**Hand-over after the visit: handling robot for heavy parts**

The customer runs several machining lines, works the machines itself and pays for every repair. Parts are still moved by hoist between conveyor and machines. It wants a floor-mounted six-axis industrial robot arm to pick them up, swing them round, turn them over and set them down, two shifts a day. We expect to build 300 a year. It should be a mid-priced machine: hours of standstill hurt this customer more than the last bit of purchase price, but it won't pay for refinement it can't use.

What it has to do:

- Carry 100 kg at a reach of 3,000 mm, counted level from the turning axis to the wrist centre. The load's centre may lie 250 mm beyond the tool face and 200 mm to the side.
- Work all the way round its base. The three main axes must manage at least 80°/s, the wrist axes 125°/s.
- Come back to a taught point within ±0.3 mm.

What it has to fit:

- Grippers have the ISO 9409-1-125-6-M10 face. They also need 6 bar air, picked up on the upper arm from an 8 mm hose.
- The base must stand on a floor plate 750 mm square. The hall's hoist allows 1,250 kg.
- A separate control cabinet feeds the arm with 400 V and 15 kW.
- The hall reaches 50 °C in summer, with dust and oil mist.

Two points came from the maintenance team. If the control fails at full speed with a full load, the three main axes must still be stopped by the machine itself, and the repair afterwards should be small. And their fitters want to change a motor without parting a joint, and any cable without lifting the robot off its floor. Wrist cables wear out first, so those should be replaceable alone.

**Design reasoning**

The load's centre lies at most √(0.46² + 0.20²) = 0.50 m from the wrist centre, if I put the tool face 210 mm from axis 5. That lever and 981 N set the wrist. The reach sets everything below it.

I divide the reach into 200 mm from the turning axis to the shoulder, a lower arm of 1,070 mm and a forearm of 1,733 mm that runs 220 mm above the elbow.

**Holding the load at full stretch**

At full stretch the load alone puts 981 N × 3.30 m = 3,240 N m on axis 2. I estimate another 5,200 N m from the links, so about 8,450 N m in all. A 28.4 N m motor on a 191.75:1 cycloidal reducer gives 28.4 × 191.75 × 0.85 = 4,620 N m continuously, rounded down. Unaided, it falls short by nearly half.

A motor and reducer of twice the size would hold the arm but would draw current all shift. A counterweight 0.5 m behind the shoulder would need 4,900 / (9.81 × 0.5) = 1,000 kg, which the hoist rules out. So I use a nitrogen cylinder between turret and lower arm. Its 50 mm rod has 1,963 mm² of area, and 153 bar gives 30 kN with the arm upright. There the line of force passes only 8 mm from axis 2, so it hardly turns the arm. At +80° the cylinder is 110 mm shorter, the pressure is about 187 bar and the lever is 134 mm: 36.7 kN × 0.134 m = 4,900 N m. That leaves the motor about 3,550 N m at full stretch.

For the elbow, I could drive axis 3 from the shoulder through a parallel link. That would take motor and reducer, 84 kg, off the elbow and save 84 × 9.81 × 1.07 = 880 N m on axis 2. It would also add a crank, a rod and more pivots to grease. Axis 2 can bear the weight, so motor 3 sits on the elbow. Axis 3 asks 981 × 2.25 = 2,210 N m for the load and about 1,800 N m for the links, against 4,500 N m. Axes 2 and 3 share motor and reducer size, which keeps the customer's spares few.

Axis 1's motor lifts no weight; it only works against inertia. I estimate 2,400 kg m² at full stretch, so the reducer's peak of 7,840 N m reaches 100°/s in about half a second.

**The long forearm and its wrist**

Motors 5 and 6 could sit at the elbow and drive through nested shafts, but these would fill the tube that I want for cables. Placed at the wrist they weigh 10.2 kg and cost axis 3 about 160 N m. I accept that. Motor 5 lies across the wrist and drives through a toothed belt, 32:48, and an 81:1 reducer. Motor 6 is in line with a 105:1 reducer. At rest axes 4 and 5 each need 490 N m for the load and some 30 N m for the tilting head. They have 700 and 620 N m. Axis 6 needs 981 × 0.20 = 196 N m and has 355.

Axis 4 turns the whole forearm. Its reducer is a hollow gear set without main bearings, and a crossed roller bearing, 180 × 240 × 25 mm, carries the tube. It bears 15,000 N m of tilt. I estimate about 2,900 N m at rest and 9,400 N m in an emergency stop. Shims picked at assembly clamp both of its rings.

The forearm is a ductile iron tube with a nominal wall of 13 mm. Aluminium of the same section would bend about 2.4 times as far, and this tube is sized by stiffness. The wrist housing is aluminium A356, since it is bulky and far out. The tilt housing behind the flange is iron again, so that its twelve M8 screws keep their preload: they grip 2,770 N m against a peak of 1,800.

**Castings at 300 a year**

Base, turret, lower arm, elbow, forearm and tilt housing are sand-cast in ductile iron. Welded boxes would need long seams on every piece; permanent moulds of this size don't pay at 300. Sand casting asks for 1.5° of draft, 3 to 4 mm of stock on machined faces and openings for the cores. Rings, pins and sleeves are turned, and most brackets are laser-cut and bent.

Eight M20 bolts hold the foot. When axis 2 runs into its end stop (see below), the floor sees 126 kN × 0.236 m = 30 kN m from the stop and about 5 kN m more from the balancer and the shoulder's offset. With the arm over a corner of the foot, the worst bolt gets 35,000 × 0.35 / 0.50 = 25 kN, well under an M20's preload of about 125 kN in class 8.8.

**Cables through the turning joints**

Axes 1 and 4 are hollow. Each has a spur pair beside the axis, 26:116 and 27:82, ahead of a hollow reducer. The spur gears are nitrided after hobbing, against wear. Over axis 1 the bundle rises loose for 402 mm between two clamps. With 182° each way it twists 453° a metre, and the encoder cables bear 456. The air hose is stiffer, so it skips the lower clamp and twists over a longer way.

The wrist has its own harness, which plugs in at the elbow. The arm's bundle is unclamped through the connector opening at the back of the base and drawn up through the sleeve. Motors come out with their pinion, input gear or pulley. The arm must be propped first, since each brake is in its motor. A forgotten prop could crush a fitter, so axes 2 and 3 need lock bolts, whose size and place have to be worked out, and a plate on each of the two motors that says to set them first.

**When the control fails**

One degree past their limits, axes 1 to 3 meet a polyurethane pad on a cup of soft steel. The pad takes a touch at teaching speed; in a runaway the cup folds. With 100 kg at full speed, axis 1 brings 3.8 kJ, axis 2 3.4 and axis 3 1.8. The larger cup should take 126 kN × 32 mm = 4.0 kJ, the smaller 110 kN × 22 mm = 2.4 kJ. A rubber buffer alone would throw the arm back. Axis 1 makes a whole turn, so its dog first tips a lever from one pad to the other. Afterwards a cup on one M8 screw is changed, and the robot is inspected and set to zero.

**Order of assembly**

The base stands on an open stand. Turret and reducer 1 go on and are screwed from inside the foot. Then come motor 1, the lower arm, motor 2, the empty balancer, elbow, forearm and the wrist, which is wired on a bench. The arm harness is clamped through the open foot, and the floor plate closes it. The balancer is charged last, with the arm upright.

**Against the customer's list**

- 100 kg: met at rest on axes 3 to 6, by the torques above; the link weights are estimates. Axis 2 is to be tested: stretched out behind, with the lower arm at −60°, I estimate 4,480 N m against 4,620.
- Reach 3,000 mm: met. Axis 2 stops at 80°, so the wrist centre gets to 200 + 1,070 × sin 80° + √(1,733² + 220²) = 3,001 mm. A forearm of 1,720 mm would fall 12 mm short. The tool face gets to 3,211 mm.
- Full turn: met, ±180°.
- Speed: met by gearing for each axis alone, 90°/s on the slowest main axis and 140°/s on the slowest wrist axis. Axes 2 and 3 miss it by 1°/s when they lift a full load together in the worst pose; see the 15 kW below.
- ±0.3 mm: to be tested.
- Tool face and air: met, with six M10 on a 125 mm circle and the air outlet, for 8 mm hose, on the elbow.
- Floor plate: met, 649 × 626 mm.
- Mass: not shown yet; I carry 1,100 kg as the design mass, against 1,250. The pieces have to be added up from the model.
- 400 V: met. 15 kW: met only if the controller slows axes 2 and 3 when they lift together, which has yet to be set up in the cabinet. At full speed they would need more. The worst is a lower arm at 45°, where the balancer helps less: axis 2 needs about 4,320 N m and axis 3 4,020. That would take 13.8 kW at the joints, or 13.8 / (0.85 × 0.9) = 18 kW with the losses of gears and motors. The limit of 15 kW leaves 11.5 kW at the joints. That gives 11,500 / 8,340 = 1.38 rad/s, or 79°/s, just under the 80 asked. This miss stays open: 80°/s takes 15.2 kW, and the customer must be asked whether the supply can give it. Either axis alone keeps its full speed, on about half of the 18 kW. The real cycle is to be tested.
- 50 °C: the balancer should reach 253 bar in a quick stroke at 60 °C, and 275 in one into the crushed stop, under its 350 bar rating. The motors' torque at 50 °C, dust and oil mist: to be tested. Axis 2 has only 3% in hand, so the motor maker's derating for heat must be worked in first.
- Two-shift life: missed at the lower arm's front wall, which has too little margin against fatigue (see the weak spots below). The lives of reducers and bearings have to be worked out from the real cycle. The rest is to be tested.
- Runaway: missed on axis 1, whose cups have only 5% in hand. They must be longer and fold by 38 mm, which takes 126 kN × 38 mm = 4.8 kJ. The room for them has to be worked out, and how the stop lever, which then tips further, keeps its hold on the dog. On all three axes the force is to be tested by crushing a cup from each lot of bar.
- Motor and cable changes: missed for motors 2 and 3 until their lock bolts are worked out. The rest is met as laid out, but new wrist cables mean unbolting the wrist from the forearm.
- Price: not costed; castings, motors and reducers must be quoted before release.

The weak spots are my own trade-offs. The cable twist over axis 1 has almost no margin, and a folding cup takes it past the limit, so the two clamps must stand further apart. The loops over axes 3 and 5 flex more tightly than is usual; they must be lengthened wherever they bend below the cables' permitted radius. At axis 1's peak torque I estimate ±115 MPa at the root of the lower arm's front wall, against a fatigue limit of 130. A crack there could drop the load, so this wall must be thickened until the stress is below 85 MPa, a margin of 1.5; by how much has to be worked out. It must also be checked for a runaway, when the stop lever puts some 107 kN on the dog, 0.287 m from axis 1: 31 kN m, four times the peak torque. Reducer 1 is screwed from below, so changing it does mean lifting the robot. The front balancer eye can be greased only from below, with axis 2 between −60° and +20°. The wrist axes have no mechanical stops, so a runaway there can tear their cables; whether the controller's limits guard them well enough is still to be settled.

Not yet in the model that follows:

- Lock bolts and their plates, arm wall and axis 1's cups and clamps: no release without them.

design.py (build123d, millimetres) builds the pieces and their assembly, and ends with product, the parts list, where each made piece names the folder of its shop programs. Its other words: bodies: what moves as one, the first standing still; joins: how the copies of a body hold; joints: a tree, each at 0 in the pose drawn; stops: copies that meet at the end of a range; loops: pins that close a linkage; couples: gears, screws, belts and cables; followers: pushed along until they touch; order: each copy with the way it comes from, and how far; show: about six seconds of the product at work; stands: false if it is held, hung or bolted down; mounted: what a wall, door or bench holds; pushed: stays until it is moved on; yearly: how many are made in a year; spec: the ratings, loads, sizes and flows of such a product; drives: what moves each axis; tools: tool points with their payload; harnesses: wires and cables with their ends, holds and runs, cut to length; tolerances: datums, sizes and fits that matter, by piece. Part 1 of 5:

FILE: design.py
"""Six-axis industrial robot, 100 kg at 3,000 mm. Each link is drawn in its own frame: x forward, y left, z up."""
from collections import namedtuple
from functools import cache
from math import acos, atan2, cos, degrees, hypot, pi, radians, sin, sqrt, tan

from build123d import *


# ---------------------------------------------------------------- axes
SHOULDER_X, SHOULDER_Z = 200, 585
ARM_LENGTH = 1070
FOREARM_RISE, FOREARM_LENGTH = 220, 1733
FLANGE_X = 210
POSE = {1: -140, 2: -50, 3: 21.5, 4: 0, 5: 32, 6: 0}
LIMITS = {1: (-180, 180), 2: (-60, 80), 3: (-95, 80), 4: (-200, 200), 5: (-120, 120), 6: (-360, 360)}

# ---------------------------------------------------------------- shop sizes
STOCK, LIGHT_STOCK = 4, 3  # machining stock on the large and on the small castings
DRAFT = 1.5  # the pattern shop fillets the inside corners of the castings by R5, which is not drawn
LEAD = 0.8  # lead-in chamfer of pilots and seats
BREAK, CURVED_BREAK, BREAK_LAP = 0.5, 0.3, 1  # chamfer of the cut edges that a hand meets, on flat faces and in curved skin, and how far its flank is cut on past the edge
PLAY, CLOSE_PLAY = 0.06, 0.04  # off the spigot of a slip fit, and of one that centres a bearing
NIP = 0.03  # by which a cap or collar on its shim stands off its joint face before the screws are drawn
BEARING_PRESS = 0.015  # mean interference of the ring that turns under its load; the other ring slides into an H7 seat
NOTCH_WIDTH, NOTCH_DEPTH = 10, 4  # at zero, a flat gauge enters a notch on either side of each joint
PITCH = {3: 0.5, 4: 0.7, 5: 0.8, 6: 1, 8: 1.25, 10: 1.5, 12: 1.75, 16: 2, 20: 2.5, 24: 3}
TAP_DRILL = {3: 2.5, 4: 3.3, 5: 4.2, 6: 5, 8: 6.8, 10: 8.5, 12: 10.2, 16: 14, 20: 17.5, 24: 21}
PLUG_PITCH, PLUG_HEIGHT = {8: 1, 12: 1.5}, {8: 8, 12: 10}  # taper plugs DIN 906
CLEARANCE = {3: 3.4, 4: 4.5, 5: 5.5, 6: 6.6, 8: 9, 10: 11, 12: 13.5, 16: 17.5, 20: 22}
HEAD = {3: 5.5, 4: 7, 5: 8.5, 6: 10, 8: 13, 10: 16, 12: 18, 16: 24}  # ISO 4762
COUNTERBORE = {5: 10, 6: 11, 8: 14.5, 10: 18, 16: 26}
DRILL_POINT = 140
RUN_OUT, SHORT_RUN_OUT = 2.5, 1.5  # pitches drilled past a blind thread; the short one takes a bottoming tap, and keeps the wall of a grease room tight
O, X, Y, Z = Vector(), Vector(1, 0, 0), Vector(0, 1, 0), Vector(0, 0, 1)


def facing(at, axis, across=None):
    return Plane(origin=at, z_dir=axis, x_dir=across or (Y if abs(Vector(axis).X) > 0.9 else X))


def spaced(count, first=0):
    return tuple(first + 360 * k / count for k in range(count))


def polar(radius, angle):
    return radius * cos(radians(angle)), radius * sin(radians(angle))


def rising(angle):
    """The direction that rises from +x by an angle."""
    return Vector(cos(radians(angle)), 0, sin(radians(angle)))


def on(plane, points, z=0):
    return [plane.from_local_coords((x, y, z)) for x, y in points]


def circle_of(diameter, angles):
    return tuple(polar(diameter / 2, a) for a in angles)


def corners(x, y):
    return (x, y), (-x, y), (-x, -y), (x, -y)


# ---------------------------------------------------------------- bought drives
# A reducer's z runs from the carrier's output face into the unit; its flange lies from z = head to z = seat.
Reducer = namedtuple("Reducer", "carrier body flange length head seat bore case_m case_holes carrier_m carrier_holes cord")
FOUR_SIXES = tuple(a + b for a in spaced(4) for b in (-27.5, -16.5, -5.5, 5.5, 16.5, 27.5))
REDUCER_1 = Reducer(310, 370, 440, 100, 61, 87, 111, 12, circle_of(410, spaced(16, 4.75)), 16, circle_of(260, spaced(12, 15)), 3)
REDUCER_23 = Reducer(256, 274, 320, 120, 46, 74, 61, 12, circle_of(298, spaced(16, 2.5)), 12, circle_of(230, FOUR_SIXES), 3)
REDUCER_4 = Reducer(180, 204, 276, 72, 41, 52, 73, 8, circle_of(258, spaced(12, 15)), 10, circle_of(156, spaced(12, 15)), 3)
REDUCER_5 = Reducer(132, 150, 184, 62, 21, 40, 28, 8, circle_of(168, spaced(12, 15)), 8, circle_of(110, spaced(12, 15)), 2)
REDUCER_6 = Reducer(116, 130, 160, 62, 22, 40, 23, 6, circle_of(146, spaced(12, 15)), 8, circle_of(100, spaced(12, 15)), 2)
CASE_SETBACK = 7  # of the case behind the output face
# Reducer 4 is a gear set without main bearings: the forearm hangs on a crossed roller bearing RB 18025 round its carrier.
# That bears 15,000 N m of tilt; the loaded forearm asks 2,900 at rest, 4,800 when it speeds up and 9,400 in an emergency stop.
ROLLER_BEARING, ROLLER_AT, ROLLER_SHAFT_SHOULDER, ROLLER_SEAT_SHOULDER = (180, 240, 25), 13, 195, 225
ROLLER_END, ROLLER_LIP = ROLLER_AT + ROLLER_BEARING[2], 6.5
# Each ring is clamped through a shim. Ring and room are measured, and the shim is picked from the grades, with one foil at most, for a nip of 0.02 to 0.045.
SHIM_T, SHIM_GRADES, SHIM_FOIL, SHIM_PLAY = 0.5, (0.35, 0.4, 0.45, 0.5, 0.55, 0.6, 0.65, 0.7, 0.75), 0.025, 0.4
SHIM_AT = ROLLER_AT - SHIM_T
INNER_SHIM, OUTER_SHIM = (ROLLER_SHAFT_SHOULDER, ROLLER_BEARING[0] + SHIM_PLAY), (ROLLER_BEARING[1] - SHIM_PLAY, ROLLER_SEAT_SHOULDER)

# A motor's z runs from its mounting face along the shaft; its sockets stand on the +x side.
Motor = namedtuple("Motor", "side length cap cap_length pilot flange m circle shaft shaft_length key end_m socket")
MOTOR_123 = Motor(174, 275, 106, 85, 114.3, 19, 12, 200, 35, 55, 10, 8, 24)
MOTOR_4 = Motor(130, 185, 86, 50, 110, 12, 8, 145, 22, 55, 6, 6, 18)
MOTOR_5 = Motor(100, 150, 84, 36, 95, 12, 8, 115, 19, 35, 6, 6, 18)
MOTOR_6 = Motor(80, 152, 70, 36, 70, 8, 5, 90, 19, 35, 6, 6, 18)
PILOT_HEIGHT, SHOULDER_HEIGHT = 3, 5
KEY_RISE = {10: 3.3, 6: 2.8}  # DIN 6885 keyway depth in the hub

# The spur stage ahead of a hollow reducer; its heights count from the reducer's back.
Stage = namedtuple("Stage", "module wheel pinion hub pilot m circle bearing seal sleeve pinion_hub")
STAGE_1 = Stage(2.5, 116, 26, 160, 108, 6, 140, (100, 125, 13), (90, 110, 10), 90, 52)
STAGE_4 = Stage(2, 82, 27, 112, 71, 6, 96, (65, 85, 10), (55, 72, 8), 55, 38)
HUB_AT, WHEEL_AT, WHEEL_WIDTH, WHEEL_WEB, CEILING_AT, MOTOR_AT = 3, 15, 18, 10, 37, 69
PINION_WIDTH, PINION_LENGTH, BACKLASH = 22, 51, 0.12


def centres(stage):
    return stage.module * (stage.wheel + stage.pinion) / 2


# ---------------------------------------------------------------- base
FOOT, FOOT_TOP, PAD, PAD_HEIGHT = 626, 28, 146, 10
NECK_R, NECK_TOP, BELL_R = 210, 243, 266
DECK_UNDER, DECK_TOP = 172, 205
BOX_X, BOX_HALF, BOX_TOP, BOX_DRAFT = -336, 110, 132, 1
PANEL_X, PANEL_Z, PANEL_SIZE, PANEL_WINDOW, PANEL_T = -310, 70, (196, 106, 9), (160, 86, 6), 2
PANEL_GASKET_T, PANEL_GAP = 3, 2  # the foam free and squeezed
PANEL_SCREWS = [(y, PANEL_Z + z) for y, z in corners(90, 38)]
FLOOR_HOLES, FLOOR_SPOT_FACE = corners(280, 215) + corners(215, 280), 42  # for M20
FLOOR_DOWELS = ((280, -280), (-280, 280))
BASE_EYEBOLTS = corners(232, 232)  # four of M20 lift the folded robot
SLEEVE_1_FLANGE, SLEEVE_1_SINK, SLEEVE_1_SCREWS = 124, 12, circle_of(108, spaced(4, 45))
SLEEVE_FLANGE_T, SLEEVE_WALL, SLEEVE_SEAL_AT = 5, 3.5, -9.5
FLOOR_PLATE_CORNER, FLOOR_PLATE_SCREWS = (266, 72), circle_of(506, spaced(4, 8))
BASE_PLUG_Z = 189

# ---------------------------------------------------------------- turret
SKIRT_R, SKIRT_Z, WAIST_R = 269, 266, 246
TABLE_UNDER, TABLE_TOP = 326, 356
RING_R, RING_BACK, WEB = 175, -105, 36
MOTOR_2_Y, MOTOR_2_FACE, REDUCER_2_Y, TURRET_BRACKET_BOSS = -95, 276, -68, 40
MOTOR_1_ANGLE = 241
PIVOT_X, PIVOT_Z, PIVOT_BOSS = -355, 457, 62  # the balancer's rear pin
SLOT_IN, SLOT_OUT = 80, 184  # the faces between which both balancer eyes lie
EYE_Y, INNER_CHEEK_Y, CHEEK_T = (SLOT_IN + SLOT_OUT) / 2, 44, 25
CHEEK = [(-56, 446, 30), (-98, 412, 10), (-100, 360, 6), (-172, 360, 8), (-178, 330, 6), (-302, 330, 20), (-324, 354, 20), (-338, 396, 40),
         (-410, 459, 34), (-344, 514, 40), (-324, 555, 10), (-196, 550, 110), (-80, 490, 50)]
CHEEK_SCREWS = [(x, z) for x in (-228, -286) for z in (349, 383)]
CHEEK_DOWELS, CHEEK_DOWEL_D = [(-257, 366), (-168, 382)], 16  # they bear the cheek's 18 kN and 2,000 N m without friction
CHEEK_SPARE_HOLES = [(-216, 506), (-258, 506)]
GUIDE_X, GUIDE_Z = -82, 400  # the bend of the conduit guide
RING_BOSS, TABLE_EYEBOLTS = (SHOULDER_X + 62, -88, SHOULDER_Z + 170), ((-235, -66), (-110, 196))  # three eyebolts M12 lift the turret
GROMMET_T, GROMMET_BORE = 7, 44

# ---------------------------------------------------------------- lower arm
HUB_R, HUB_IN, HUB_OUT = 170, 6, 77
HEAD_R, HEAD_IN, HEAD_OUT, RECESS_R, RECESS_FLOOR = 166, 146, 245, 138, 202
REDUCER_3_Y, HEAD_FACE, HEAD_SCREW_FACE = 178, 148, 264
ARM_WALL = 20
CRANK_X, CRANK_Z = 140, 22  # the balancer's front pin
KNUCKLE_D, KNUCKLE_IN, SLOT_FILLET, FRONT_HOLE_AT = 146, 24, 44, (84, 114)
# the front and rear walls thicken inward where the balancer's slot ends in them
FRONT_HAUNCH, REAR_HAUNCH = [(46, -20), (260, -20), (260, 194)], [(-160, 260), (-90, 260), (-86, 350, 40), (-110, 400), (-160, 400)]
PIN_D, PIN_FLANGE, PIN_FLANGE_T, PIN_SEAT, PIN_FOOT = 35, 80, 6, 206, 64
PIN_STEP, EAR_IN, EYE_FLOAT = 52, SLOT_OUT + STOCK, 0.5  # the front eye floats between a spot face and the pin's step, clear of the cast ear
PIN_SCREWS = circle_of(66, spaced(6))
# z, front at the inner face, front, rear, inner face, end of the flanks, crown, the crown's front and rear
ARM_ROWS = [(-90, 166, 200, -90, 24, 212, 224, 150, 60), (-20, 184, 215, -120, 16, 213, 225, 165, 45), (60, 186, 213, -150, 12, 214, 229, 160, 25),
            (180, 184, 192, -142, 10, 215, 252, 105, -10), (300, 157, 163, -130, 10, 217, 280, 50, -34), (450, 119, 124, -117, 26, 222, 290, 34, -38),
            (600, 90, 95, -114, 64, 231, 290, 26, -42), (720, 77, 80, -124, 118, 237, 284, 18, -50), (830, 81, 83, -141, 146, 238, 270, 18, -60),
            (930, 108, 110, -156, 149, 238, 255, 45, -85), (1050, 154, 156, -161, 150, 236, 243, 90, -100)]
ARM_CARRIERS = [(-4, 288, 345), (-22, 280, 812)]  # pads of the conduit carriers

# ---------------------------------------------------------------- elbow and forearm
MOTOR_3_Y, ELBOW_IN, ELBOW_OUT, PLATE_IN, PLATE_OUT = 30, 58, 140, 76, 122
BARREL_R, REDUCER_4_X = 125, 372
ELBOW_WINDOW, ELBOW_LUG, RIB_HOLES = (128, 246), (262, 60), ((132, 321), (172, 323), (212, 325))
ELBOW_LUG_T, ELBOW_LUG_Z, SHACKLE_Z = 30, 335, 360
TOP_RIB = ((92, 44, 100, 326), (280, -20, 84, 342))  # x, right side, left side and top at either end
RING_D, RING_FRONT, RING_SCREWS = 232, 397, circle_of(205, spaced(12))
ROOT_SPIGOT, ROOT_SPIGOT_LENGTH, ROOT_FLANGE_T = 128, 5, 22
SLEEVE_4_FLANGE, SLEEVE_4_SCREWS = 86, circle_of(72, spaced(4, 45))
TIP_D, TIP_BACK, TIP_X, TIP_SCREWS, TIP_DOWEL = 206, 1301, 1325, circle_of(182, spaced(10, 18)), ((91, 0),)
TIP_SPIGOT, TIP_SPIGOT_LENGTH = 150, 5
TUBE = [(440, 82, 40), (520, 85, 200), (665, 85, 200), (800, 73, 400), (1110, 72, 600), (1285, 78, 10)]  # x, radius, blend
ROOT_NECK, TIP_NECK = 180, 160  # where the tube meets its flanges; the screw faces run out in the fillets there
TUBE_WALL = 13
TUBE_PAD_X, TUBE_POSTS_X, TUBE_POST_Y, TUBE_POST_Z = 580, 1132, 44, -84

# ---------------------------------------------------------------- wrist
WRIST_ROOT, WRIST_FLANGE_T = TIP_X - FOREARM_LENGTH, 22
# x, right side, left side, half height, corner radius
WRIST_ROWS = [(-395, -77, 76, 76, 70), (-365, -80, 77, 76, 64), (-335, -98, 80, 77, 44), (-300, -128, 81, 78, 30),
              (-240, -132, 81, 80, 24), (-180, -132, 80, 80, 22), (-156, -132, 79, 66, 22), (-143, -132, 76, 46, 22)]
WRIST_CABLE_WAY = 92
WRIST_WALL, WRIST_MOTOR_WALL = 13, 24  # the wall thickens toward the side arm, from which the casting is fed
SIDE_R, SIDE_IN, SIDE_OUT, COVER_OUT, COVER_WALL, COVER_DRAFT = 101, -85, -140, -175, 4, 3
GASKET_T, RIM_SKIM = 1, 2  # the rims that face each other across axis 5 are both machined back
WINDOW_FACE, WINDOW_COVER_T, WINDOW_GASKET_WIDTH = 78, 4, 6
WINDOW = [(-256, -40, 12), (-256, 40, 12), (-346, 30, 24), (-346, -30, 24)]
WINDOW_RIM = [(-240, -51, 10), (-240, 51, 10), (-336, 50, 12), (-358, 24, 14), (-358, -24, 14), (-336, -50, 12)]
WINDOW_SCREWS = [(x, s * z) for x, z in ((-248, 43), (-330, 42)) for s in (1, -1)]
OUTLET, OUTLET_SIZE, HOOD_WALL, HOOD_FILLET = facing((-276, 110, 0), X + Y, X - Y), 46, 3, 2  # the end of the cover's hood, which carries the conduit gland
CONDUIT_GLAND_M, CONDUIT_GLAND_FLATS, CONDUIT_GLAND_LENGTH, CONDUIT_GLAND_BORE = 25, 30, 28, 13.5
REDUCER_5_Y, BELT_CENTRES, MOTOR_5_Y, MOTOR_PLATE_T = -58, 229.6, -122, 8
BELT_PITCH, BELT_WIDTH, BELT_Y, SMALL_TEETH, LARGE_TEETH = 5, 20, -146, 32, 48  # HTD 660-5M-20
MOTOR_PLATE_SCREWS = corners(24, 60)
SOCKET_WAY, SOCKET_WAY_AT, TONGUE_LAP = (40, 64), 46, 5  # motor 5's sockets pass a notch, which a tongue of the motor plate shuts
BEARING_5, TAIL_BEARING_5, SEAL_5 = (20, 42, 12), (15, 28, 7), (24, 35, 5)
BEARING_5_AT, TAIL_BEARING_5_AT, SEAL_5_AT = 8, -58, 2  # these and the belt drive count outward from motor 5's face
RETAINER_D, RETAINER_BORE, RETAINER_T, RETAINER_SCREWS = 102, 36, 4, circle_of(90, spaced(3, 60))
COVER_SCREWS = [(x, s * z) for x, z in ((62, 65), (-130, 80), (-290, 67)) for s in (1, -1)]
TILT_R, TILT_BACK, TILT_FRONT, DISC_IN, DISC_OUT = 82, 66, 114, -42, SIDE_IN
MOUNT_BORE, MOTOR_6_X, REDUCER_6_X = 112, 77, 185
TILT_GUIDE_AT = (20, 85, 12)
FLANGE_D, FLANGE_CIRCLE, FLANGE_M, FLANGE_BORE, FLANGE_PIN = 160, 125, 10, 80, 10  # ISO 9409-1-125-6-M10

# ---------------------------------------------------------------- balancer: z from the rear eye
BARREL_D, BARREL_BORE, BARREL_FROM, BARREL_LENGTH = 85, 70, 94, 416
BARREL_THREAD, BARREL_PITCH, BARREL_THREAD_LENGTH = 74, 1.5, 24
# 1.3 l of nitrogen, charged to 153 bar at 20 C with the arm upright, push with 30 kN. A quick stroke to full stretch gives 214 bar, or 253 at 60 C, and one into the crushed stop 275.
BURST_BAR = 350  # the unit is rated for this, and proof tested at 500
ROD_D, ROD_LENGTH, ROD_HEAD, GAS_HOLES = 50, 218, 20, ((29, 0), (-29, 0))
ROD_BORE, ROD_BORE_DEPTH = 34, 160  # the hollow rod adds to the gas room
PLUG_LENGTH, GLAND_T = 44, 12
EYE_R, EYE_WIDTH, EYE_SHOULDER, EYE_STUD, EYE_STUD_LENGTH = 47, 46, 50, 24, 28
# Each eye turns on a spherical roller bearing 22207 between two circlips: 31 kN in the mean and 54 at most, against ratings of 86 and 85. Lip seals ride on the spacers.
EYE_BEARING, EYE_SEAL, NIPPLE_THREAD = (PIN_D, 72, 23), (42, 72, 8), 6.5
CIRCLIP_T, CIRCLIP_BORE, CIRCLIP_GROOVE, CIRCLIP_GROOVE_WIDTH, CIRCLIP_AT = 2.5, 64, 75, 2.65, EYE_BEARING[2] / 2 + 0.1  # DIN 472
REAR_PIN_IN, REAR_PIN_HEAD, REAR_PIN_HEAD_T, REAR_PIN_SCREWS = 46, 58, 16, ((0, 20), (0, -20))
PIN_PLAY, SPACER_D = 0.02, EYE_SEAL[0]
GAS_WAYS, SPANNER_HOLES = ((0, 25), (0, -25)), ((34, 0), (-34, 0))  # in the cap and the gland
PORT_R, PORT_NEAR, PORT_FAR, BONDED_SEAL = 39, -9, -31, (14, 8.7, 1)
GAS_PORTS = {"Charging valve": facing((0, PORT_R, PORT_FAR), Y), "Burst plug": facing((0, -PORT_R, PORT_NEAR), -Y), "Pressure gauge": facing((0, PORT_R, PORT_NEAR), Y)}

# ---------------------------------------------------------------- end stops
# A lug meets a polyurethane pad on a cup of soft steel. The pad takes a touch at teaching speed; in a runaway the cup folds at a nearly even force.
# With 100 kg at full stretch and full speed, rotors and gravity included, axis 1 brings 3.8 kJ, axis 2 3.4 and axis 3 1.8. The cup is then changed, and the robot inspected and set to zero again.
Cup = namedtuple("Cup", "d length")
LONG_CUP, SHORT_CUP = Cup(44, 54), Cup(43.5, 40)  # axes 1 and 2: 126 kN over 32 mm, 4 kJ; axis 3: 110 kN over 22 mm, 2.4 kJ; each lot of bar is proved by crushing one
CUP_BORE, CUP_FLOOR, STOP_PLATE, STOP_SPIGOT, STOP_PRESS, STOP_PAD_T, STOP_KEY_HOLE = 37, 5, 3, 3, 0.08, 3, 8
LONG_STOP, SHORT_STOP = (cup.length + STOP_PLATE + STOP_PAD_T for cup in (LONG_CUP, SHORT_CUP))
OVERRUN = 1  # degrees from the controller's limit to the pad
SHOULDER_STOPS = [facing((-118, 38, 536), rising(56), Y), facing((156, 46, 386), X, Y)]  # on the turret
ELBOW_STOPS = [facing((-6, 96, 821), rising(168), Y), facing((46, 96, 776), rising(59), Y)]  # on the lower arm
# Axis 1 makes a whole turn, so the turret's dog first tips a lever over, from one pad to the other.
LEVER_Y, LEVER_Z, LEVER_T, LEVER_WIDTH, LEVER_LENGTH, LEVER_HUB, LEVER_SWING = 266, 72, 40, 50, 172, 68, 25
LEVER_BORE, LEVER_PLAY, LEVER_PIN_D, LEVER_PIN_PRESS, LEVER_PAD_AT, DOG_TIP = 40, 0.5, 35, 0.06, 105, 184
LEVER_MIDDLE = Vector(0, LEVER_Y + LEVER_PLAY + LEVER_T / 2, LEVER_Z)
BASE_STOPS = [facing(LEVER_MIDDLE + along * LEVER_PAD_AT - out * (LEVER_WIDTH / 2 + LONG_STOP), out, along)
              for along, out in ((rising(90 - LEVER_SWING), rising(180 - LEVER_SWING)), (rising(90 + LEVER_SWING), rising(LEVER_SWING)))]


def beside_lever(z, offset):
    """The x, at a height, of a line that runs at an offset beside the tipped lever."""
    return (z - LEVER_Z) * tan(radians(LEVER_SWING)) + offset / cos(radians(LEVER_SWING))


def lug_faces(n, stops, height, centre):
    """The faces of an axis's two pads, in the frame of the link that meets them."""
    low, high = LIMITS[n]
    return [Plane(Rot(0, -angle, 0) * Pos(-Vector(centre)) * seat.offset(height).location) for seat, angle in zip(stops, (low - OVERRUN, high + OVERRUN))]


ARM_LUGS, ELBOW_LUGS = lug_faces(2, SHOULDER_STOPS, LONG_STOP, (SHOULDER_X, 0, SHOULDER_Z)), lug_faces(3, ELBOW_STOPS, SHORT_STOP, (0, 0, ARM_LENGTH))

# ---------------------------------------------------------------- sheet brackets and board
# A clamp stands on z = 0 and grips a bundle that runs along its x; its two halves and their rubber lining are drawn as one
Clamp = namedtuple("Clamp", "bore length holes")
WIDE_EARS, NARROW_EARS, CLAMP_WIDTH, CLAMP_WALL, CLAMP_LIFT = ((0, 33), (0, -33)), ((0, 21), (0, -21)), 24, 3, 4
CLAMPS = {**{f"Cable clamp {size}": Clamp(size - 0.5, CLAMP_WIDTH, NARROW_EARS) for size in (15, 18, 21, 23)}, "Conduit clamp": Clamp(47.5, CLAMP_WIDTH, WIDE_EARS),
          "Arm conduit end clamp": Clamp(47.5, 80, WIDE_EARS), "Wrist conduit end clamp": Clamp(21.5, 44, NARROW_EARS)}
# A bracket's foot runs from the bend toward -x; its tongue rises at an angle, and has threads round a seat on its outer face.
Bracket = namedtuple("Bracket", "t width foot holes angle tongue seat threads head m window", defaults=(0, 5, None))
WING_WIDTH, COUPLER_CUTOUT, COUPLER_SCREWS = 80, (65, 35), corners(41.5, 16)  # size 10 B housing
CABLE_BRACKET = Bracket(4, 32, 74, ((-66, 9), (-66, -9)), 90, 44, 30, WIDE_EARS + NARROW_EARS, WING_WIDTH)
TURRET_GUIDE = Bracket(5, WING_WIDTH, 126, ((-116, 17), (-116, -17)), 60, 60, 42, WIDE_EARS)
TILT_GUIDE = Bracket(5, 56, 84, ((-74, 17), (-74, -17)), 60, 60, 34, NARROW_EARS)
# Over axis 1 the bundle rises freely along the axis, from a clamp near the floor to one at the crown of its arch in the turret; each lies this far from the axis.
RISER_OFFSET, ARCH_ANGLE, UPRIGHT_EARS = 72, 160, tuple((y, x) for x, y in NARROW_EARS)
TURRET_BRACKET = Bracket(5, 36, 86, ((-76, 9), (-76, -9)), 90, 108, 79, UPRIGHT_EARS)
BASE_EARTH, LUG_T = (-48, 0), 1  # the base's clamp and earth screw face the connector opening
BASE_BRACKET = Bracket(5, 40, 40, ((-28, 11), (-28, -11)), 90, 148, 119, (*UPRIGHT_EARS, BASE_EARTH))
COUPLER_BRACKET = Bracket(4, 54, 48, ((-36, 17), (-36, -17)), 90, 116, 66, COUPLER_SCREWS, m=4, window=COUPLER_CUTOUT)
CARRIER_T, CARRIER_WIDTH, CARRIER_LENGTH, CARRIER_TOP, CARRIER_HEIGHT, CARRIER_HOLES = 2, 32, 104, 52, 15, ((42, 0), (-42, 0))
CLINCH = {4: (5.4, 7.9), 5: (6.4, 8.7)}  # hole and body of self-clinching nuts
AIR_BRACKET_T, AIR_BRACKET_HOLES, AIR_OUTLET = 6, ((8, 0), (-18, 0)), 88
POWER_AT, SIGNAL_AT, AIR_AT, EARTH_AT = (0, 92), (0, 50), (-56, 54), (56, 54)
SHELF_WIDTH, SHELF_LENGTH, SHELF_Z, SHELF_TAB, SHELF_SCREWS = 144, 146, 31, 22, ((32, 44), (-32, 44))
POWER_CUTOUT, POWER_SCREWS = (112, 35), [(x, POWER_AT[1] + y) for x, y in corners(65, 16)]  # size 24 B housing
BOARD_LENGTH, BOARD_WIDTH, BOARD_T, BOARD_X, BOARD_HOLES, STANDOFF = 76, 136, 1.6, -196, corners(18, 63), 8
CELL_Y, CELL_PEGS, CELL_PEG_D = 4, ((-6, 2.75), (6, 49.25)), 2.65  # Keystone 2460 holders

# ---------------------------------------------------------------- where the drives and brackets sit, each in its link's frame
AT_R1 = facing((0, 0, DECK_TOP), Z)
AT_R2_TURRET, AT_R2_ARM = facing((SHOULDER_X, REDUCER_2_Y, SHOULDER_Z), Y), facing((0, REDUCER_2_Y, 0), Y)
AT_R3_ARM, AT_R3_ELBOW = facing((0, REDUCER_3_Y, ARM_LENGTH), -Y), facing((0, REDUCER_3_Y, 0), -Y)
AT_R4_ELBOW, AT_R4_FOREARM = facing((REDUCER_4_X, 0, FOREARM_RISE), -X), facing((REDUCER_4_X, 0, 0), -X)
AT_R5, AT_R6 = facing((0, REDUCER_5_Y, 0), -Y), facing((REDUCER_6_X, 0, 0), -X)
MOTOR_1_Z, MOTOR_4_X = DECK_TOP + REDUCER_1.length + MOTOR_AT, REDUCER_4_X - REDUCER_4.length - MOTOR_AT
AT_M1 = facing((*polar(centres(STAGE_1), MOTOR_1_ANGLE), MOTOR_1_Z), -Z, -Y)
AT_M2, AT_M3 = facing((SHOULDER_X, MOTOR_2_Y, SHOULDER_Z), Y, -X), facing((0, MOTOR_3_Y, 0), Y, X)
AT_M4 = facing((MOTOR_4_X, -centres(STAGE_4), FOREARM_RISE), X, -Y)
AT_M5, AT_M6 = facing((-BELT_CENTRES, MOTOR_5_Y, 0), -Y, -X), facing((MOTOR_6_X, 0, 0), X, Y)
BARREL_FACE = REDUCER_4_X - REDUCER_4.seat
RISER_LIFT, ARCH_LIFT = (CLAMPS[name].bore / 2 + CLAMP_LIFT for name in ("Cable clamp 21", "Cable clamp 23"))
AT_BASE_BRACKET, AT_FLOOR_PLATE = facing((RISER_LIFT, -RISER_OFFSET, DECK_UNDER), -Z, -X), facing((0, 0, PAD_HEIGHT), -Z)
AT_TURRET_BRACKET = facing(Vector(RISER_OFFSET, ARCH_LIFT + TURRET_BRACKET.t, MOTOR_1_Z + 2).rotate(Axis.Z, ARCH_ANGLE), Z, Y.rotate(Axis.Z, ARCH_ANGLE))
TURRET_CARRIER = facing((54, -183, TABLE_TOP + 8), Z, Y)
AT_ELBOW_BRACKET = facing((ELBOW_WINDOW[0] - 28, PLATE_OUT, ELBOW_WINDOW[1]), Y, X)
AT_SLEEVE_BRACKET = facing((MOTOR_4_X, 0, FOREARM_RISE + 13), -X, -Z)
AT_COUPLER_BRACKET = facing((10, PLATE_IN, FOREARM_RISE), -Y, -X)
AT_WRIST_BRACKET = facing((WRIST_ROOT - TIP_SPIGOT_LENGTH, 12, 0), -X, Y)
AT_TURRET_GUIDE, AT_TILT_GUIDE = facing((GUIDE_X, SLOT_OUT + CHEEK_T, GUIDE_Z), Y, X), facing(TILT_GUIDE_AT, Y, -X)
AT_TILT_PLUG = facing((0, -50, 4 - SIDE_R), -Z)
AIR_BRACKET = facing((262, -150, 152), -Z, X)


# ================================================================ sketch and feature helpers
def rounded_edges(points):
    """The edges round corners (x, y) or (x, y, radius); the last leads back to the first corner."""
    spots, edges, ends = [Vector(*p[:2]) for p in points], [], []
    for k, corner in enumerate(spots):
        radius = points[k][2] if len(points[k]) > 2 else 0
        back, ahead = (spots[k - 1] - corner).normalized(), (spots[(k + 1) % len(spots)] - corner).normalized()
        if radius:
            half = acos(back.dot(ahead)) / 2
            ends.append((corner + back * (radius / tan(half)), corner + (back + ahead).normalized() * (radius / sin(half) - radius), corner + ahead * (radius / tan(half))))
        else:
            ends.append((corner,))
    for k, end in enumerate(ends):
        if len(end) == 3:
            edges.append(Edge.make_three_point_arc(*end))
        edges.append(Edge.make_line(end[-1], ends[(k + 1) % len(ends)][0]))
    return edges


def rounded(points):
    return Face(Wire(rounded_edges(points)))


def open_rim(points):
    return rounded_edges(points)[:-1]


def wrapped(circles):
    """A face whose rim runs anticlockwise round circles (x, y, radius); a negative radius is a hollow."""
    lines = []
    for (x0, y0, r0), (x1, y1, r1) in zip(circles, circles[1:] + circles[:1]):
        out = degrees(atan2(y1 - y0, x1 - x0) - acos((r0 - r1) / hypot(x1 - x0, y1 - y0)))
        lines.append((Vector(x0, y0) + Vector(*polar(r0, out)), Vector(x1, y1) + Vector(*polar(r1, out))))
    edges = []
    for (a, b), (c, _) in zip(lines, lines[1:] + lines[:1]):
        edges += [Edge.make_line(a, b), Edge.make_tangent_arc(b, b - a, c)]
    return Face(Wire(edges))


def oblong(length, width, radius, x=0, y=0):
    return rounded([(x + u, y + v, radius) for u, v in corners(length / 2, width / 2)])


def grown(face, by):
    return Face(face.outer_wire().offset_2d(by))


def drafted(face, height):
    """A drafted pad's outline at a height over its foot."""
    return grown(face, -height * tan(radians(DRAFT)))


def faired(face, count=48):
    """The face with its rim as one smooth curve, which starts amid the +x side."""
    rim = face.outer_wire()
    start = rim.param_at_point(rim.edges().sort_by(Axis.X)[-1] @ 0.5)
    return Face(Wire([Edge.make_spline([rim @ ((start + k / count) % 1) for k in range(count)], periodic=True)]))


def side_view(y):
    """The plane at y on which sketches read as (x, z)."""
    return Plane.XZ.offset(-y)


def turned(profile, plane=Plane.XY):
    """A profile of corners (radius, height) or (radius, height, blend), revolved about the plane's z."""
    return Solid.revolve(plane * (Plane.XZ * rounded(profile)), 360, Axis(plane.origin, plane.z_dir))


def ring(outside, bore, low, high, plane=Plane.XY):
    return turned([(bore / 2, low), (outside / 2, low), (outside / 2, high), (bore / 2, high)], plane)


def boss(diameter, height, plane, edge=3):
    """A cast boss with draft and a rounded rim."""
    return turned([(0, 0), (diameter / 2 + height * tan(radians(DRAFT)), 0), (diameter / 2, height, edge), (0, height)], plane)


def slab(face, way, edge=0, draft=DRAFT):
    """A sketch drawn out along a vector, with draft, and its far edges rounded."""
    face = face if face.normal_at().dot(way) > 0 else -face
    solid = Solid.extrude_taper(face, way, draft) if draft else Solid.extrude(face, way)
    far = max(solid.faces(), key=lambda f: f.center().dot(way))
    return solid.fillet(edge, far.edges()) if edge else solid


def beside(plane, points):
    """Corners (across, out) or (across, out, radius) of a pad's seat or face, as they read in a side view."""
    return [(*tuple(plane.from_local_coords((0, across, out)))[::2], *radius) for across, out, *radius in points]


def eased(rows, count):
    """Rows at even steps, on curves through the given rows that never overshoot them."""
    rates = [[(v - u) / (b[0] - a[0]) for u, v in zip(a, b)] for a, b in zip(rows, rows[1:])]
    slopes = [rates[0], *([2 * p * q / (p + q) if p * q > 0 else 0 for p, q in zip(a, b)] for a, b in zip(rates, rates[1:])), rates[-1]]
    out = []
    for i in range(count):
        s = rows[0][0] + (rows[-1][0] - rows[0][0]) * i / (count - 1)
        k = max(j for j in range(len(rows) - 1) if rows[j][0] <= s)
        h = rows[k + 1][0] - rows[k][0]
        t = (s - rows[k][0]) / h
        out.append([(1 + 2 * t) * (1 - t) ** 2 * a + t * (1 - t) ** 2 * h * p + t * t * (3 - 2 * t) * b + t * t * (t - 1) * h * q
                    for a, b, p, q in zip(rows[k], rows[k + 1], slopes[k], slopes[k + 1])])
    return out


# Machined features. Each plane's z looks at the spindle.
class Seat(namedtuple("Seat", "name plane d depth lead island", defaults=(0, 0))):
    """A round face or bore whose floor is the plane. With a lead-in it is a fit; round an island it leaves a spigot."""

    def solids(self):
        r, i, h, c = self.d / 2, self.island / 2, self.depth, self.lead
        if c and i:
            return [turned([(i, 0), (r, 0), (r, h), (i - c, h), (i, h - c)], self.plane)]
        return [turned([(i, 0), (r, 0), *([(r, h - c), (r + c, h)] if c else [(r, h)]), (i, h)], self.plane)]


class Pocket(namedtuple("Pocket", "name plane length width depth radius", defaults=(11,))):
    """An oblong face or recess whose floor is the plane."""

    def solids(self):
        return [Solid.extrude(self.plane * oblong(self.length, self.width, self.radius), self.plane.z_dir * self.depth)]


class BackFace(namedtuple("BackFace", "name plane d inner depth")):
    """The far side of a flange, which is the plane, and the chamfer of its rim."""

    def solids(self):
        r, i, out = self.d / 2, self.inner / 2, self.d / 2 + LIGHT_STOCK
        return [turned([(i, 0), (i, -self.depth), (out, -self.depth), (out, BREAK + LIGHT_STOCK), (r - BREAK, 0)], self.plane)]


class Mouths(namedtuple("Mouths", "name plane d points", defaults=(((0, 0),),))):
    """Chamfers on holes that open in the plane."""

    def solids(self):
        r, low = self.d / 2 + BREAK, BREAK + 0.2
        return [turned([(0, -low), (r - low, -low), (r + BREAK_LAP, BREAK_LAP), (0, BREAK_LAP)], facing(p, self.plane.z_dir)) for p in on(self.plane, self.points)]


class BackMouths(namedtuple("BackMouths", "name plane d points")):
    """Chamfers on holes where they leave the far side of a flange, which is the plane."""

    def solids(self):
        return Mouths(self.name, flipped(self.plane), self.d, mirrored(self.points)).solids()


class CurvedMouth(namedtuple("CurvedMouth", "name plane edges")):
    """The chamfer of a recess that opens in the curved skin over the plane; it is cut, but not drawn"""

    def solids(self):
        return []


class Rim(namedtuple("Rim", "name plane edges")):
    """A chamfer along lines and arcs in the plane, which have the metal on their right."""

    def solids(self):
        half, cuts = BREAK + 2 * BREAK_LAP, []
        for edge in self.edges:
            left = Z.cross(edge % 0)
            vee = facing(edge @ 0 + left * BREAK_LAP, edge % 0, left) * rounded([(0, -BREAK - BREAK_LAP), (half, BREAK_LAP), (-half, BREAK_LAP)])
            if edge.geom_type == GeomType.LINE:
                cuts.append(Solid.extrude(vee, edge @ 1 - edge @ 0))
            else:
                cuts.append(Solid.revolve(vee, degrees(edge.length / edge.radius), Axis(edge.arc_center, (edge @ 0 - edge.arc_center).cross(edge % 0))))
        if (self.edges[0] @ 0 - self.edges[-1] @ 1).length > half:
            cuts += [turned([(0, -BREAK - BREAK_LAP), (half, BREAK_LAP), (0, BREAK_LAP)], facing(edge @ t + Z.cross(edge % t) * BREAK_LAP, Z, Z.cross(edge % t))) for edge, t in ((self.edges[0], 0), (self.edges[-1], 1))]
        return [self.plane * cut for cut in cuts]


class Groove(namedtuple("Groove", "name plane d width")):
    """A groove in a bore, whose lower flank is the plane."""

    def solids(self):
        return [ring(self.d, 0, 0, self.width, self.plane)]


class Holes(namedtuple("Holes", "name plane points d depth kind m thread pitch", defaults=("drill", 0, 0, 0))):
    """Holes down from the plane: drilled, flat-bottomed, reamed or tapped."""

    def solids(self):
        r = self.d / 2
        tip = 0 if self.kind == "flat" else r / tan(radians(DRILL_POINT / 2))
        mouth = [(r, -self.thread), (self.m / 2, -self.thread), (self.m / 2, 3)] if self.m else [(r, 3)]
        return [turned([(0, -self.depth - tip), (r, -self.depth), *mouth, (0, 3)], facing(p, self.plane.z_dir)) for p in on(self.plane, self.points)]


def tapped(name, plane, points, m, thread, run_out=RUN_OUT):
    return Holes(name, plane, points, TAP_DRILL[m], thread + run_out * PITCH[m], "tap", m, thread, PITCH[m])


def grease_port(name, plane, m, depth):
    """A way for grease. The thread for its taper plug ends in the wall."""
    pitch = PLUG_PITCH[m]
    return Holes(name, plane, [(0, 0)], m - pitch, depth, "tap", m, PLUG_HEIGHT[m] + 2 * pitch, pitch)


def through(name, plane, points, m, depth):
    return Holes(name, plane, points, CLEARANCE[m], depth + 1)


def sunk(name, plane, points, m, depth):
    return Holes(name, plane, points, COUNTERBORE[m], depth, "flat")


def broken(holes):
    """Holes with chamfered mouths."""
    return [holes, Mouths(holes.name, holes.plane, holes.m or holes.d, holes.points)]


def mouth_of(recess):
    return all_round(Face(Wire.make_circle(recess.d / 2)) if isinstance(recess, Seat) else oblong(recess.length, recess.width, recess.radius), recess=True)


def in_curved_skin(recess):
    """A recess with the chamfer of its mouth."""
    return [recess, CurvedMouth(recess.name, recess.plane, mouth_of(recess))]


def all_round(face, recess=False):
    """The edges clockwise round a pad of that outline, or anticlockwise round a recess."""
    edges = face.outer_wire().order_edges()
    return edges if face.is_inside(edges[0] @ 0.5 + Z.cross(edges[0] % 0.5)) == recess else [edge.reversed() for edge in reversed(edges)]


def round_rim(name, plane, d):
    return Rim(name, plane, all_round(Face(Wire.make_circle(d / 2))))


def flipped(plane, z=0):
    """The plane at height z, seen from its other side; its y is turned round."""
    return Plane(origin=plane.origin + plane.z_dir * z, x_dir=plane.x_dir, z_dir=-plane.z_dir)


def mirrored(points):
    return [(x, -y) for x, y in points]


def left_view(y):
    return flipped(side_view(y))


def case_seat(r, plane, rim):
    """Flange face, pilot and threads for a reducer's case, under a rim of that height."""
    return [Seat("reducer flange face", flipped(plane, r.seat), r.flange + 4, rim),
            Seat("reducer pilot", flipped(plane, r.length + 2), r.body, r.length + 2 - r.seat, LEAD),
            tapped("reducer case screws", flipped(plane, r.seat), mirrored(r.case_holes), r.case_m, 2 * r.case_m + 2)]


def carrier_seat(r, plane, rim, wall):
    """Room for the case, pilot and screw holes for a reducer's carrier."""
    return [Seat("room for the reducer case", plane.offset(5), r.body + 8, rim - 5), Seat("carrier pilot", plane, r.carrier, 5, LEAD),
            through("carrier screws", plane, r.carrier_holes, r.carrier_m, wall + STOCK)]


def under_foot(b, plane, z=0):
    """The plane under the middle of a bracket's screws."""
    return Plane(origin=plane.from_local_coords((b.holes[0][0], 0, z)), x_dir=plane.x_dir, z_dir=plane.z_dir)


def zero_notch(at, up, along, length):
    """A notch in a face that looks up, about a point of that face."""
    return Pocket("zero notch", facing(Vector(at) - up * NOTCH_DEPTH, up, along), length, NOTCH_WIDTH, NOTCH_DEPTH + 1, NOTCH_WIDTH / 2 - 0.5)


def stop_threads(seats):
    return [tapped("stop cup", seat, [(0, 0)], 8, 18) for seat in seats]


def motor_holes(motor):
    return circle_of(motor.circle, spaced(4, 45))


def motor_seat(motor, plane, thread, run_out=RUN_OUT):
    return [Seat("motor pilot", flipped(plane, PILOT_HEIGHT + 1), motor.pilot, PILOT_HEIGHT + 1, LEAD),
            tapped("motor screws", flipped(plane), motor_holes(motor), motor.m, thread, run_out)]


def input_seal_seat(plane, wall):
    return [Seat("input seal seat", flipped(plane, 17), 80, 13, LEAD), Seat("input gear passage", flipped(plane, wall + STOCK + 1), 68, wall)]


def stage_seats(stage, r, plane):
    """Gear room, bearing seat and seal seat over a hollow reducer."""
    ceiling, (_, outside, width), (_, seal, seal_width) = r.length + CEILING_AT, stage.bearing, stage.seal
    return [Seat("gear room", flipped(plane, ceiling), stage.module * (stage.wheel + 2) + 8, CEILING_AT),
            Seat("bearing seat", flipped(plane, ceiling + width + 0.3), outside, width + 0.3, LEAD),
            Seat("seal seat", flipped(plane, ceiling + width + 2 + seal_width), seal, seal_width + 1.7, LEAD),
            Seat("sleeve passage", flipped(plane, r.length + MOTOR_AT + STOCK + 1), stage.sleeve + 4, 25)]


def pinion_room(stage, plane):
    return [Seat("pinion room", flipped(plane, 61), stage.module * (stage.pinion + 2) + 6, 61), Seat("room for the pinion screw", flipped(plane, 69), 30, 9)]


def machine(features):
    """Takes the features off the part that is being built."""
    add([solid for feature in features for solid in feature.solids()], mode=Mode.SUBTRACT, clean=False)


# ================================================================ castings: skin with its stock, cored room, machined features
FOOT_PAD, PAD_PLACES = oblong(PAD, PAD, 21), corners((FOOT - PAD) / 2 - 1, (FOOT - PAD) / 2 - 1)


@cache
def base_skin():
    with BuildPart() as skin:
        add(slab(Plane.XY.offset(PAD_HEIGHT) * oblong(FOOT, FOOT, 22), Z * (FOOT_TOP - PAD_HEIGHT), 4))
        for x, y in PAD_PLACES:
            add(slab(Pos(x, y, PAD_HEIGHT) * FOOT_PAD, -Z * (PAD_HEIGHT + STOCK)))
        add(turned([(0, 20), (BELL_R + 12, 20), (BELL_R + 12, FOOT_TOP - 1), (BELL_R, FOOT_TOP + 1, 6), (BELL_R - 1, 54, 12), (NECK_R + 2, 150, 50), (NECK_R, 216, 2),
                    (NECK_R - 3, 220, 2), (NECK_R - 4, NECK_TOP + STOCK), (0, NECK_TOP + STOCK)], facing(O, Z, Y)))
        add(slab(Plane.XY.offset(PAD_HEIGHT) * oblong(170, 2 * BOX_HALF + 6, 10, BOX_X + 85), Z * (BOX_TOP - PAD_HEIGHT), 5, BOX_DRAFT))
        add(turned([(0, 20), (26, 20), (18, 80, 10), (0, 80)], facing((254, 0, 0), Z)))  # boss and its rib
        loft([Plane.XY.offset(20) * oblong(80, 30, 8, 266), Plane.XY.offset(70) * oblong(40, 22, 8, 254)])
        # the stop lever's boss and the abutments of its pads
        add(slab(Plane.XY.offset(20) * oblong(72, 72, 8, 0, LEVER_Y - 30), Z * (LEVER_Z + 16), 4))
        for side in (1, -1):
            loft([Plane.XY.offset(z) * rounded([(side * x, y, 3) for x, y in ((seat, inner), (back, inner), (back, rim), (seat, rim))])
                  for z, back, inner, rim in ((20, 186, 259, 312), (162, 166, 262, 310)) for seat in [beside_lever(z, LEVER_WIDTH / 2 + LONG_STOP)]])
            add(slab(Plane.XY.offset(20) * oblong(28, 170, 6, side * 148, 195), Z * 136))
    return skin.part


@cache
def base_room():
    with BuildPart() as room:
        add(turned([(0, 0), (230, 0), (228, 50, 20), (175, 140, 30), (173, DECK_UNDER - STOCK, 12), (36, DECK_UNDER - STOCK), (36, DECK_TOP + STOCK + 1),
                    (184, DECK_TOP + STOCK + 5, 5), (185, NECK_TOP + 10), (0, NECK_TOP + 10)], facing(O, Z, Y)))
        extrude(Plane.YZ.offset(BOX_X - 10) * oblong(*PANEL_WINDOW, 0, PANEL_Z), 220, dir=X)
    return room.part


AT_PANEL = facing((PANEL_X, 0, 0), -X, -Y)  # reads as (-y, z)
AT_BASE_PLUG, AT_LEVER_PIN = facing((0, 3 - NECK_R, BASE_PLUG_Z), -Y), facing((0, LEVER_Y, LEVER_Z), Y, Z)
BOX_FACE = facing((BOX_X + (PANEL_Z - PAD_HEIGHT) * tan(radians(BOX_DRAFT)), 0, PANEL_Z), rising(180 - BOX_DRAFT))
PANEL_RECESS = Pocket("connector plate recess", facing((PANEL_X, 0, PANEL_Z), -X), PANEL_SIZE[0] + 4, PANEL_SIZE[1] + 4, 30)
BASE_CUTS = [
    *[Pocket("foot pad", facing((x, y, 0), -Z), PAD + 10, PAD + 10, STOCK + 1) for x, y in corners((FOOT - PAD) / 2, (FOOT - PAD) / 2)],
    *[Rim("foot pad", facing((x, y, 0), -Z), all_round(drafted(FOOT_PAD, PAD_HEIGHT))) for x, y in PAD_PLACES],
    Mouths("floor bolts", facing(O, -Z), CLEARANCE[20], FLOOR_HOLES), Mouths("eyebolts", facing(O, -Z), 20, BASE_EYEBOLTS),
    Seat("deck underside", facing((0, 0, DECK_UNDER), -Z), 296, STOCK + 1),
    tapped("cable bracket", AT_BASE_BRACKET, BASE_BRACKET.holes, 6, 13), tapped("floor plate", AT_FLOOR_PLATE, FLOOR_PLATE_SCREWS, 5, 8),
    Seat("neck top", facing((0, 0, NECK_TOP), Z), 2 * NECK_R, STOCK + 1),
    round_rim("neck top", facing((0, 0, NECK_TOP), Z), 2 * (NECK_R - 4)), Mouths("room for the reducer case", facing((0, 0, NECK_TOP), Z), REDUCER_1.body + 8),
    *carrier_seat(REDUCER_1, AT_R1, NECK_TOP - DECK_TOP, DECK_TOP - DECK_UNDER - STOCK),
    Seat("sleeve flange recess", AT_R1.offset(-SLEEVE_1_SINK), SLEEVE_1_FLANGE + 2, SLEEVE_1_SINK),
    Seat("sleeve pilot", facing((0, 0, DECK_UNDER - 1), Z), STAGE_1.sleeve, DECK_TOP - SLEEVE_1_SINK - DECK_UNDER + 1, LEAD),
    tapped("sleeve screws", AT_R1.offset(-SLEEVE_1_SINK), SLEEVE_1_SCREWS, 5, 10),
    Pocket("grease groove", facing((0, -80, DECK_TOP - 6), Z, Y), 52, 22, 6, 10), Holes("grease way", AT_R1, [(0, -100)], 8.5, DECK_TOP - BASE_PLUG_Z),
    zero_notch((12 - NECK_R, 0, NECK_TOP), Z, X, 36),
    *[Seat("floor bolt spot face", facing((x, y, FOOT_TOP - 2), Z), FLOOR_SPOT_FACE, 4) for x, y in FLOOR_HOLES], Mouths("floor bolt spot faces", Plane.XY.offset(FOOT_TOP), FLOOR_SPOT_FACE, FLOOR_HOLES),
    *broken(through("floor bolts", Plane.XY.offset(FOOT_TOP - 2), FLOOR_HOLES, 20, FOOT_TOP - 2)),
    *broken(Holes("floor dowels", Plane.XY.offset(FOOT_TOP), FLOOR_DOWELS, 12, FOOT_TOP + 3, "ream")),
    PANEL_RECESS, Rim(PANEL_RECESS.name, BOX_FACE, mouth_of(PANEL_RECESS)),
    tapped("connector plate screws", AT_PANEL, PANEL_SCREWS, 5, 12),
    *in_curved_skin(Seat("plug spot face", AT_BASE_PLUG, 24, 6)),
    grease_port("grease drain", AT_BASE_PLUG, 12, 110),
    Seat("lever face", AT_LEVER_PIN, LEVER_HUB + 10, 8), Pocket("room for the lever", facing((0, LEVER_Y, LEVER_Z + 20), Y), 90, 50, 8),
    Seat("lever pin bore", AT_LEVER_PIN.offset(-60), LEVER_PIN_D, 60, LEAD)]
BASE_JIG = [*broken(tapped("eyebolts", Plane.XY.offset(FOOT_TOP), BASE_EYEBOLTS, 20, FOOT_TOP + 5)), *stop_threads(BASE_STOPS)]


def make_base():
    with BuildPart() as base:
        add(base_skin())
        add(base_room(), mode=Mode.SUBTRACT)
        machine(BASE_CUTS + BASE_JIG)
    return base.part


MOTOR_1_PAD, TABLE_CARRIER_PAD = oblong(180, 180, 22), oblong(CARRIER_LENGTH + 4, 36, 8)

@cache
def turret_skin():
    shoulder, motor = facing((SHOULDER_X, 0, SHOULDER_Z), Y, -Z), AT_M1.origin
    with BuildPart() as skin:
        # web with the buttress that runs back to the balancer, and its window
        add(slab(side_view(0) * rounded([(294, 335, 10), (304, 480, 40), (200, 700, 40), (62, 662, 40), (-54, 582, 300), (-170, 522, 300), (-298, 440, 30), (-304, 335, 10)]), -Y * WEB, 6))
        extrude(side_view(5) * rounded([(36, 330), (30, 470, 50), (-66, 500, 70), (-150, 470, 60), (-186, 330)]), 50, dir=-Y, mode=Mode.SUBTRACT)
        # skirt, table and the lug under the nose
        add(turned([(0, SKIRT_Z), (SKIRT_R, SKIRT_Z, 3), (SKIRT_R - 1, 284, 6), (WAIST_R - 2, 306, 16), (WAIST_R - 2, 340), (0, 340)], facing(O, Z, -X)))
        table = slab(Plane.XY.offset(TABLE_UNDER) * wrapped([(288, -88, 20), (288, 44, 20), (0, 0, WAIST_R + 4), (-176, SLOT_OUT + STOCK + 10, -10), (-296, SLOT_OUT + STOCK - 14, 14),
                                                             (-290, -28, 20), (-153, -222, 30), (0, 0, WAIST_R + 12)]), Z * (TABLE_TOP - TABLE_UNDER), 6)
        add(table)
        add(slab(Plane.XY.offset(SKIRT_Z + 6) * rounded([(*polar(232, -29), 5), (*polar(274, -29), 8), (*polar(313, 0), 250), (*polar(274, 29), 8), (*polar(232, 29), 5), (*polar(265, 0), 215)]), -Z * 33, 3))
        for y in (-62, -4, 54):
            add(slab(side_view(y) * rounded([(225, 272), (258, 272), (303, 330), (225, 330)]), -Y * 18, 0, 0))
        # shoulder ring on its pedestal
        add(turned([(0, 0), (RING_R, 0), (RING_R - 3, RING_BACK, 12), (144, RING_BACK, 3), (142, MOTOR_2_Y - STOCK), (0, MOTOR_2_Y - STOCK)], shoulder))
        for foot, top in ((284, 296), (92, 80)):
            add(slab(side_view(-10) * rounded([(foot - 16, 340, 10), (foot + 16, 340, 10), (top + 16, 490, 10), (top - 16, 490, 10)]), -Y * 90, 6))
        add(slab(side_view(-30) * rounded([(296, 440, 8), (352, 458, 8), (364, 486, 8), (338, 516, 8)]), -Y * 72, 4))
        extrude(Plane.YZ.offset(292) * rounded([(-8, 345), (56, 345), (-8, 400)]), 10, dir=X)
        add(boss(26, 20, facing(Vector(RING_BOSS) - Z * 20, Z)))
        # the abutments of axis 2's pads: a corbel on the web behind, with a strut down to the table; a block on the table in front
        rear, front = SHOULDER_STOPS
        loft([side_view(y) * rounded(beside(rear, [(-28, 0, 4), (28, 0, 4), (28, -depth, 8), (-28, -depth, 8)])) for y, depth in ((8 - WEB, 72), (SLOT_IN - 12, 24))])
        add(slab(side_view(-4) * rounded(beside(rear, [(-15, -20), (15, -20), (15, -232), (-15, -232)])), Y * 64))
        add(slab(side_view(-10) * rounded(beside(front, [(-44, 0), (25, 0, 2), (32, -46, 10), (-44, -86)])), Y * 93, 0, 0))
        # the dog that meets axis 1's stop lever, and its root
        tip, heel = (beside_lever(z, -LEVER_WIDTH / 2) - LEVER_MIDDLE.Y * radians(OVERRUN) for z in (DOG_TIP, SKIRT_Z + 4))
        shoulders = [(heel, SKIRT_Z + 4), (40, 344, 8), (-40, 344, 8), (-heel, SKIRT_Z + 4)]
        extrude(side_view(4 - LEVER_Y) * rounded([(-tip, DOG_TIP, 4), (tip, DOG_TIP, 4), *shoulders]), LEVER_T + 8, dir=-Y)
        extrude(side_view(4 - LEVER_Y) * rounded(shoulders), 32, dir=Y)
        # dome over the centre gear, motor pad and bracket pads
        add(turned([(0, 350), (185, 350), (160, 362, 30), (70, 363, 8), (66, MOTOR_1_Z, 4), (0, MOTOR_1_Z)]))
        add(slab(Pos(motor.X, motor.Y, 345) * MOTOR_1_PAD, Z * (MOTOR_1_Z + STOCK - 345)))
        add(boss(TURRET_BRACKET_BOSS, 25, under_foot(TURRET_BRACKET, AT_TURRET_BRACKET, -22)))
        add(slab(TURRET_CARRIER.offset(-14) * TABLE_CARRIER_PAD, Z * 17))
        # the balancer's inner cheek, the rear wall, and the wall that carries the outer cheek
        add(slab(side_view(INNER_CHEEK_Y) * rounded([(-212, 345, 10), (-222, 500, 40), (-262, 553, 30), (-322, 553, 12), (-342, 512, 40), (-406, 459, 32), (-336, 398, 40), (-304, 345, 10)]),
                 Y * (SLOT_IN - 4 - INNER_CHEEK_Y), 4))
        add(boss(PIVOT_BOSS, 18, facing((PIVOT_X, SLOT_IN + STOCK - 18, PIVOT_Z), Y)))
        add(slab(Plane.XY.offset(345) * rounded([(-307, -30, 8), (-275, -30, 8), (-275, 148, 12), (-148, 148, 10), (-148, SLOT_OUT + STOCK - 1, 8), (-307, SLOT_OUT + STOCK - 1, 12)]), Z * 58, 5, 0.5))
    return skin.part


@cache
def turret_rooms():
    gear = turned([(0, 230), (226, 230), (224, 288, 5), (181, 288), (180, 303), (148, 303), (147, 338), (42, 338), (42, 390), (0, 390)])
    shoulder = turned([(0, 10), (165, 10), (163, -38, 4), (137, -38), (136, -60), (122, -60), (121, REDUCER_2_Y + STOCK), (29, REDUCER_2_Y + STOCK), (28, -120), (0, -120)],
                      facing((SHOULDER_X, 0, SHOULDER_Z), Y))
    return gear, shoulder


AT_TURRET_PLUGS = [facing((60, 125, 360), Z), facing((SHOULDER_X + 95, MOTOR_2_Y, SHOULDER_Z), -Y)]
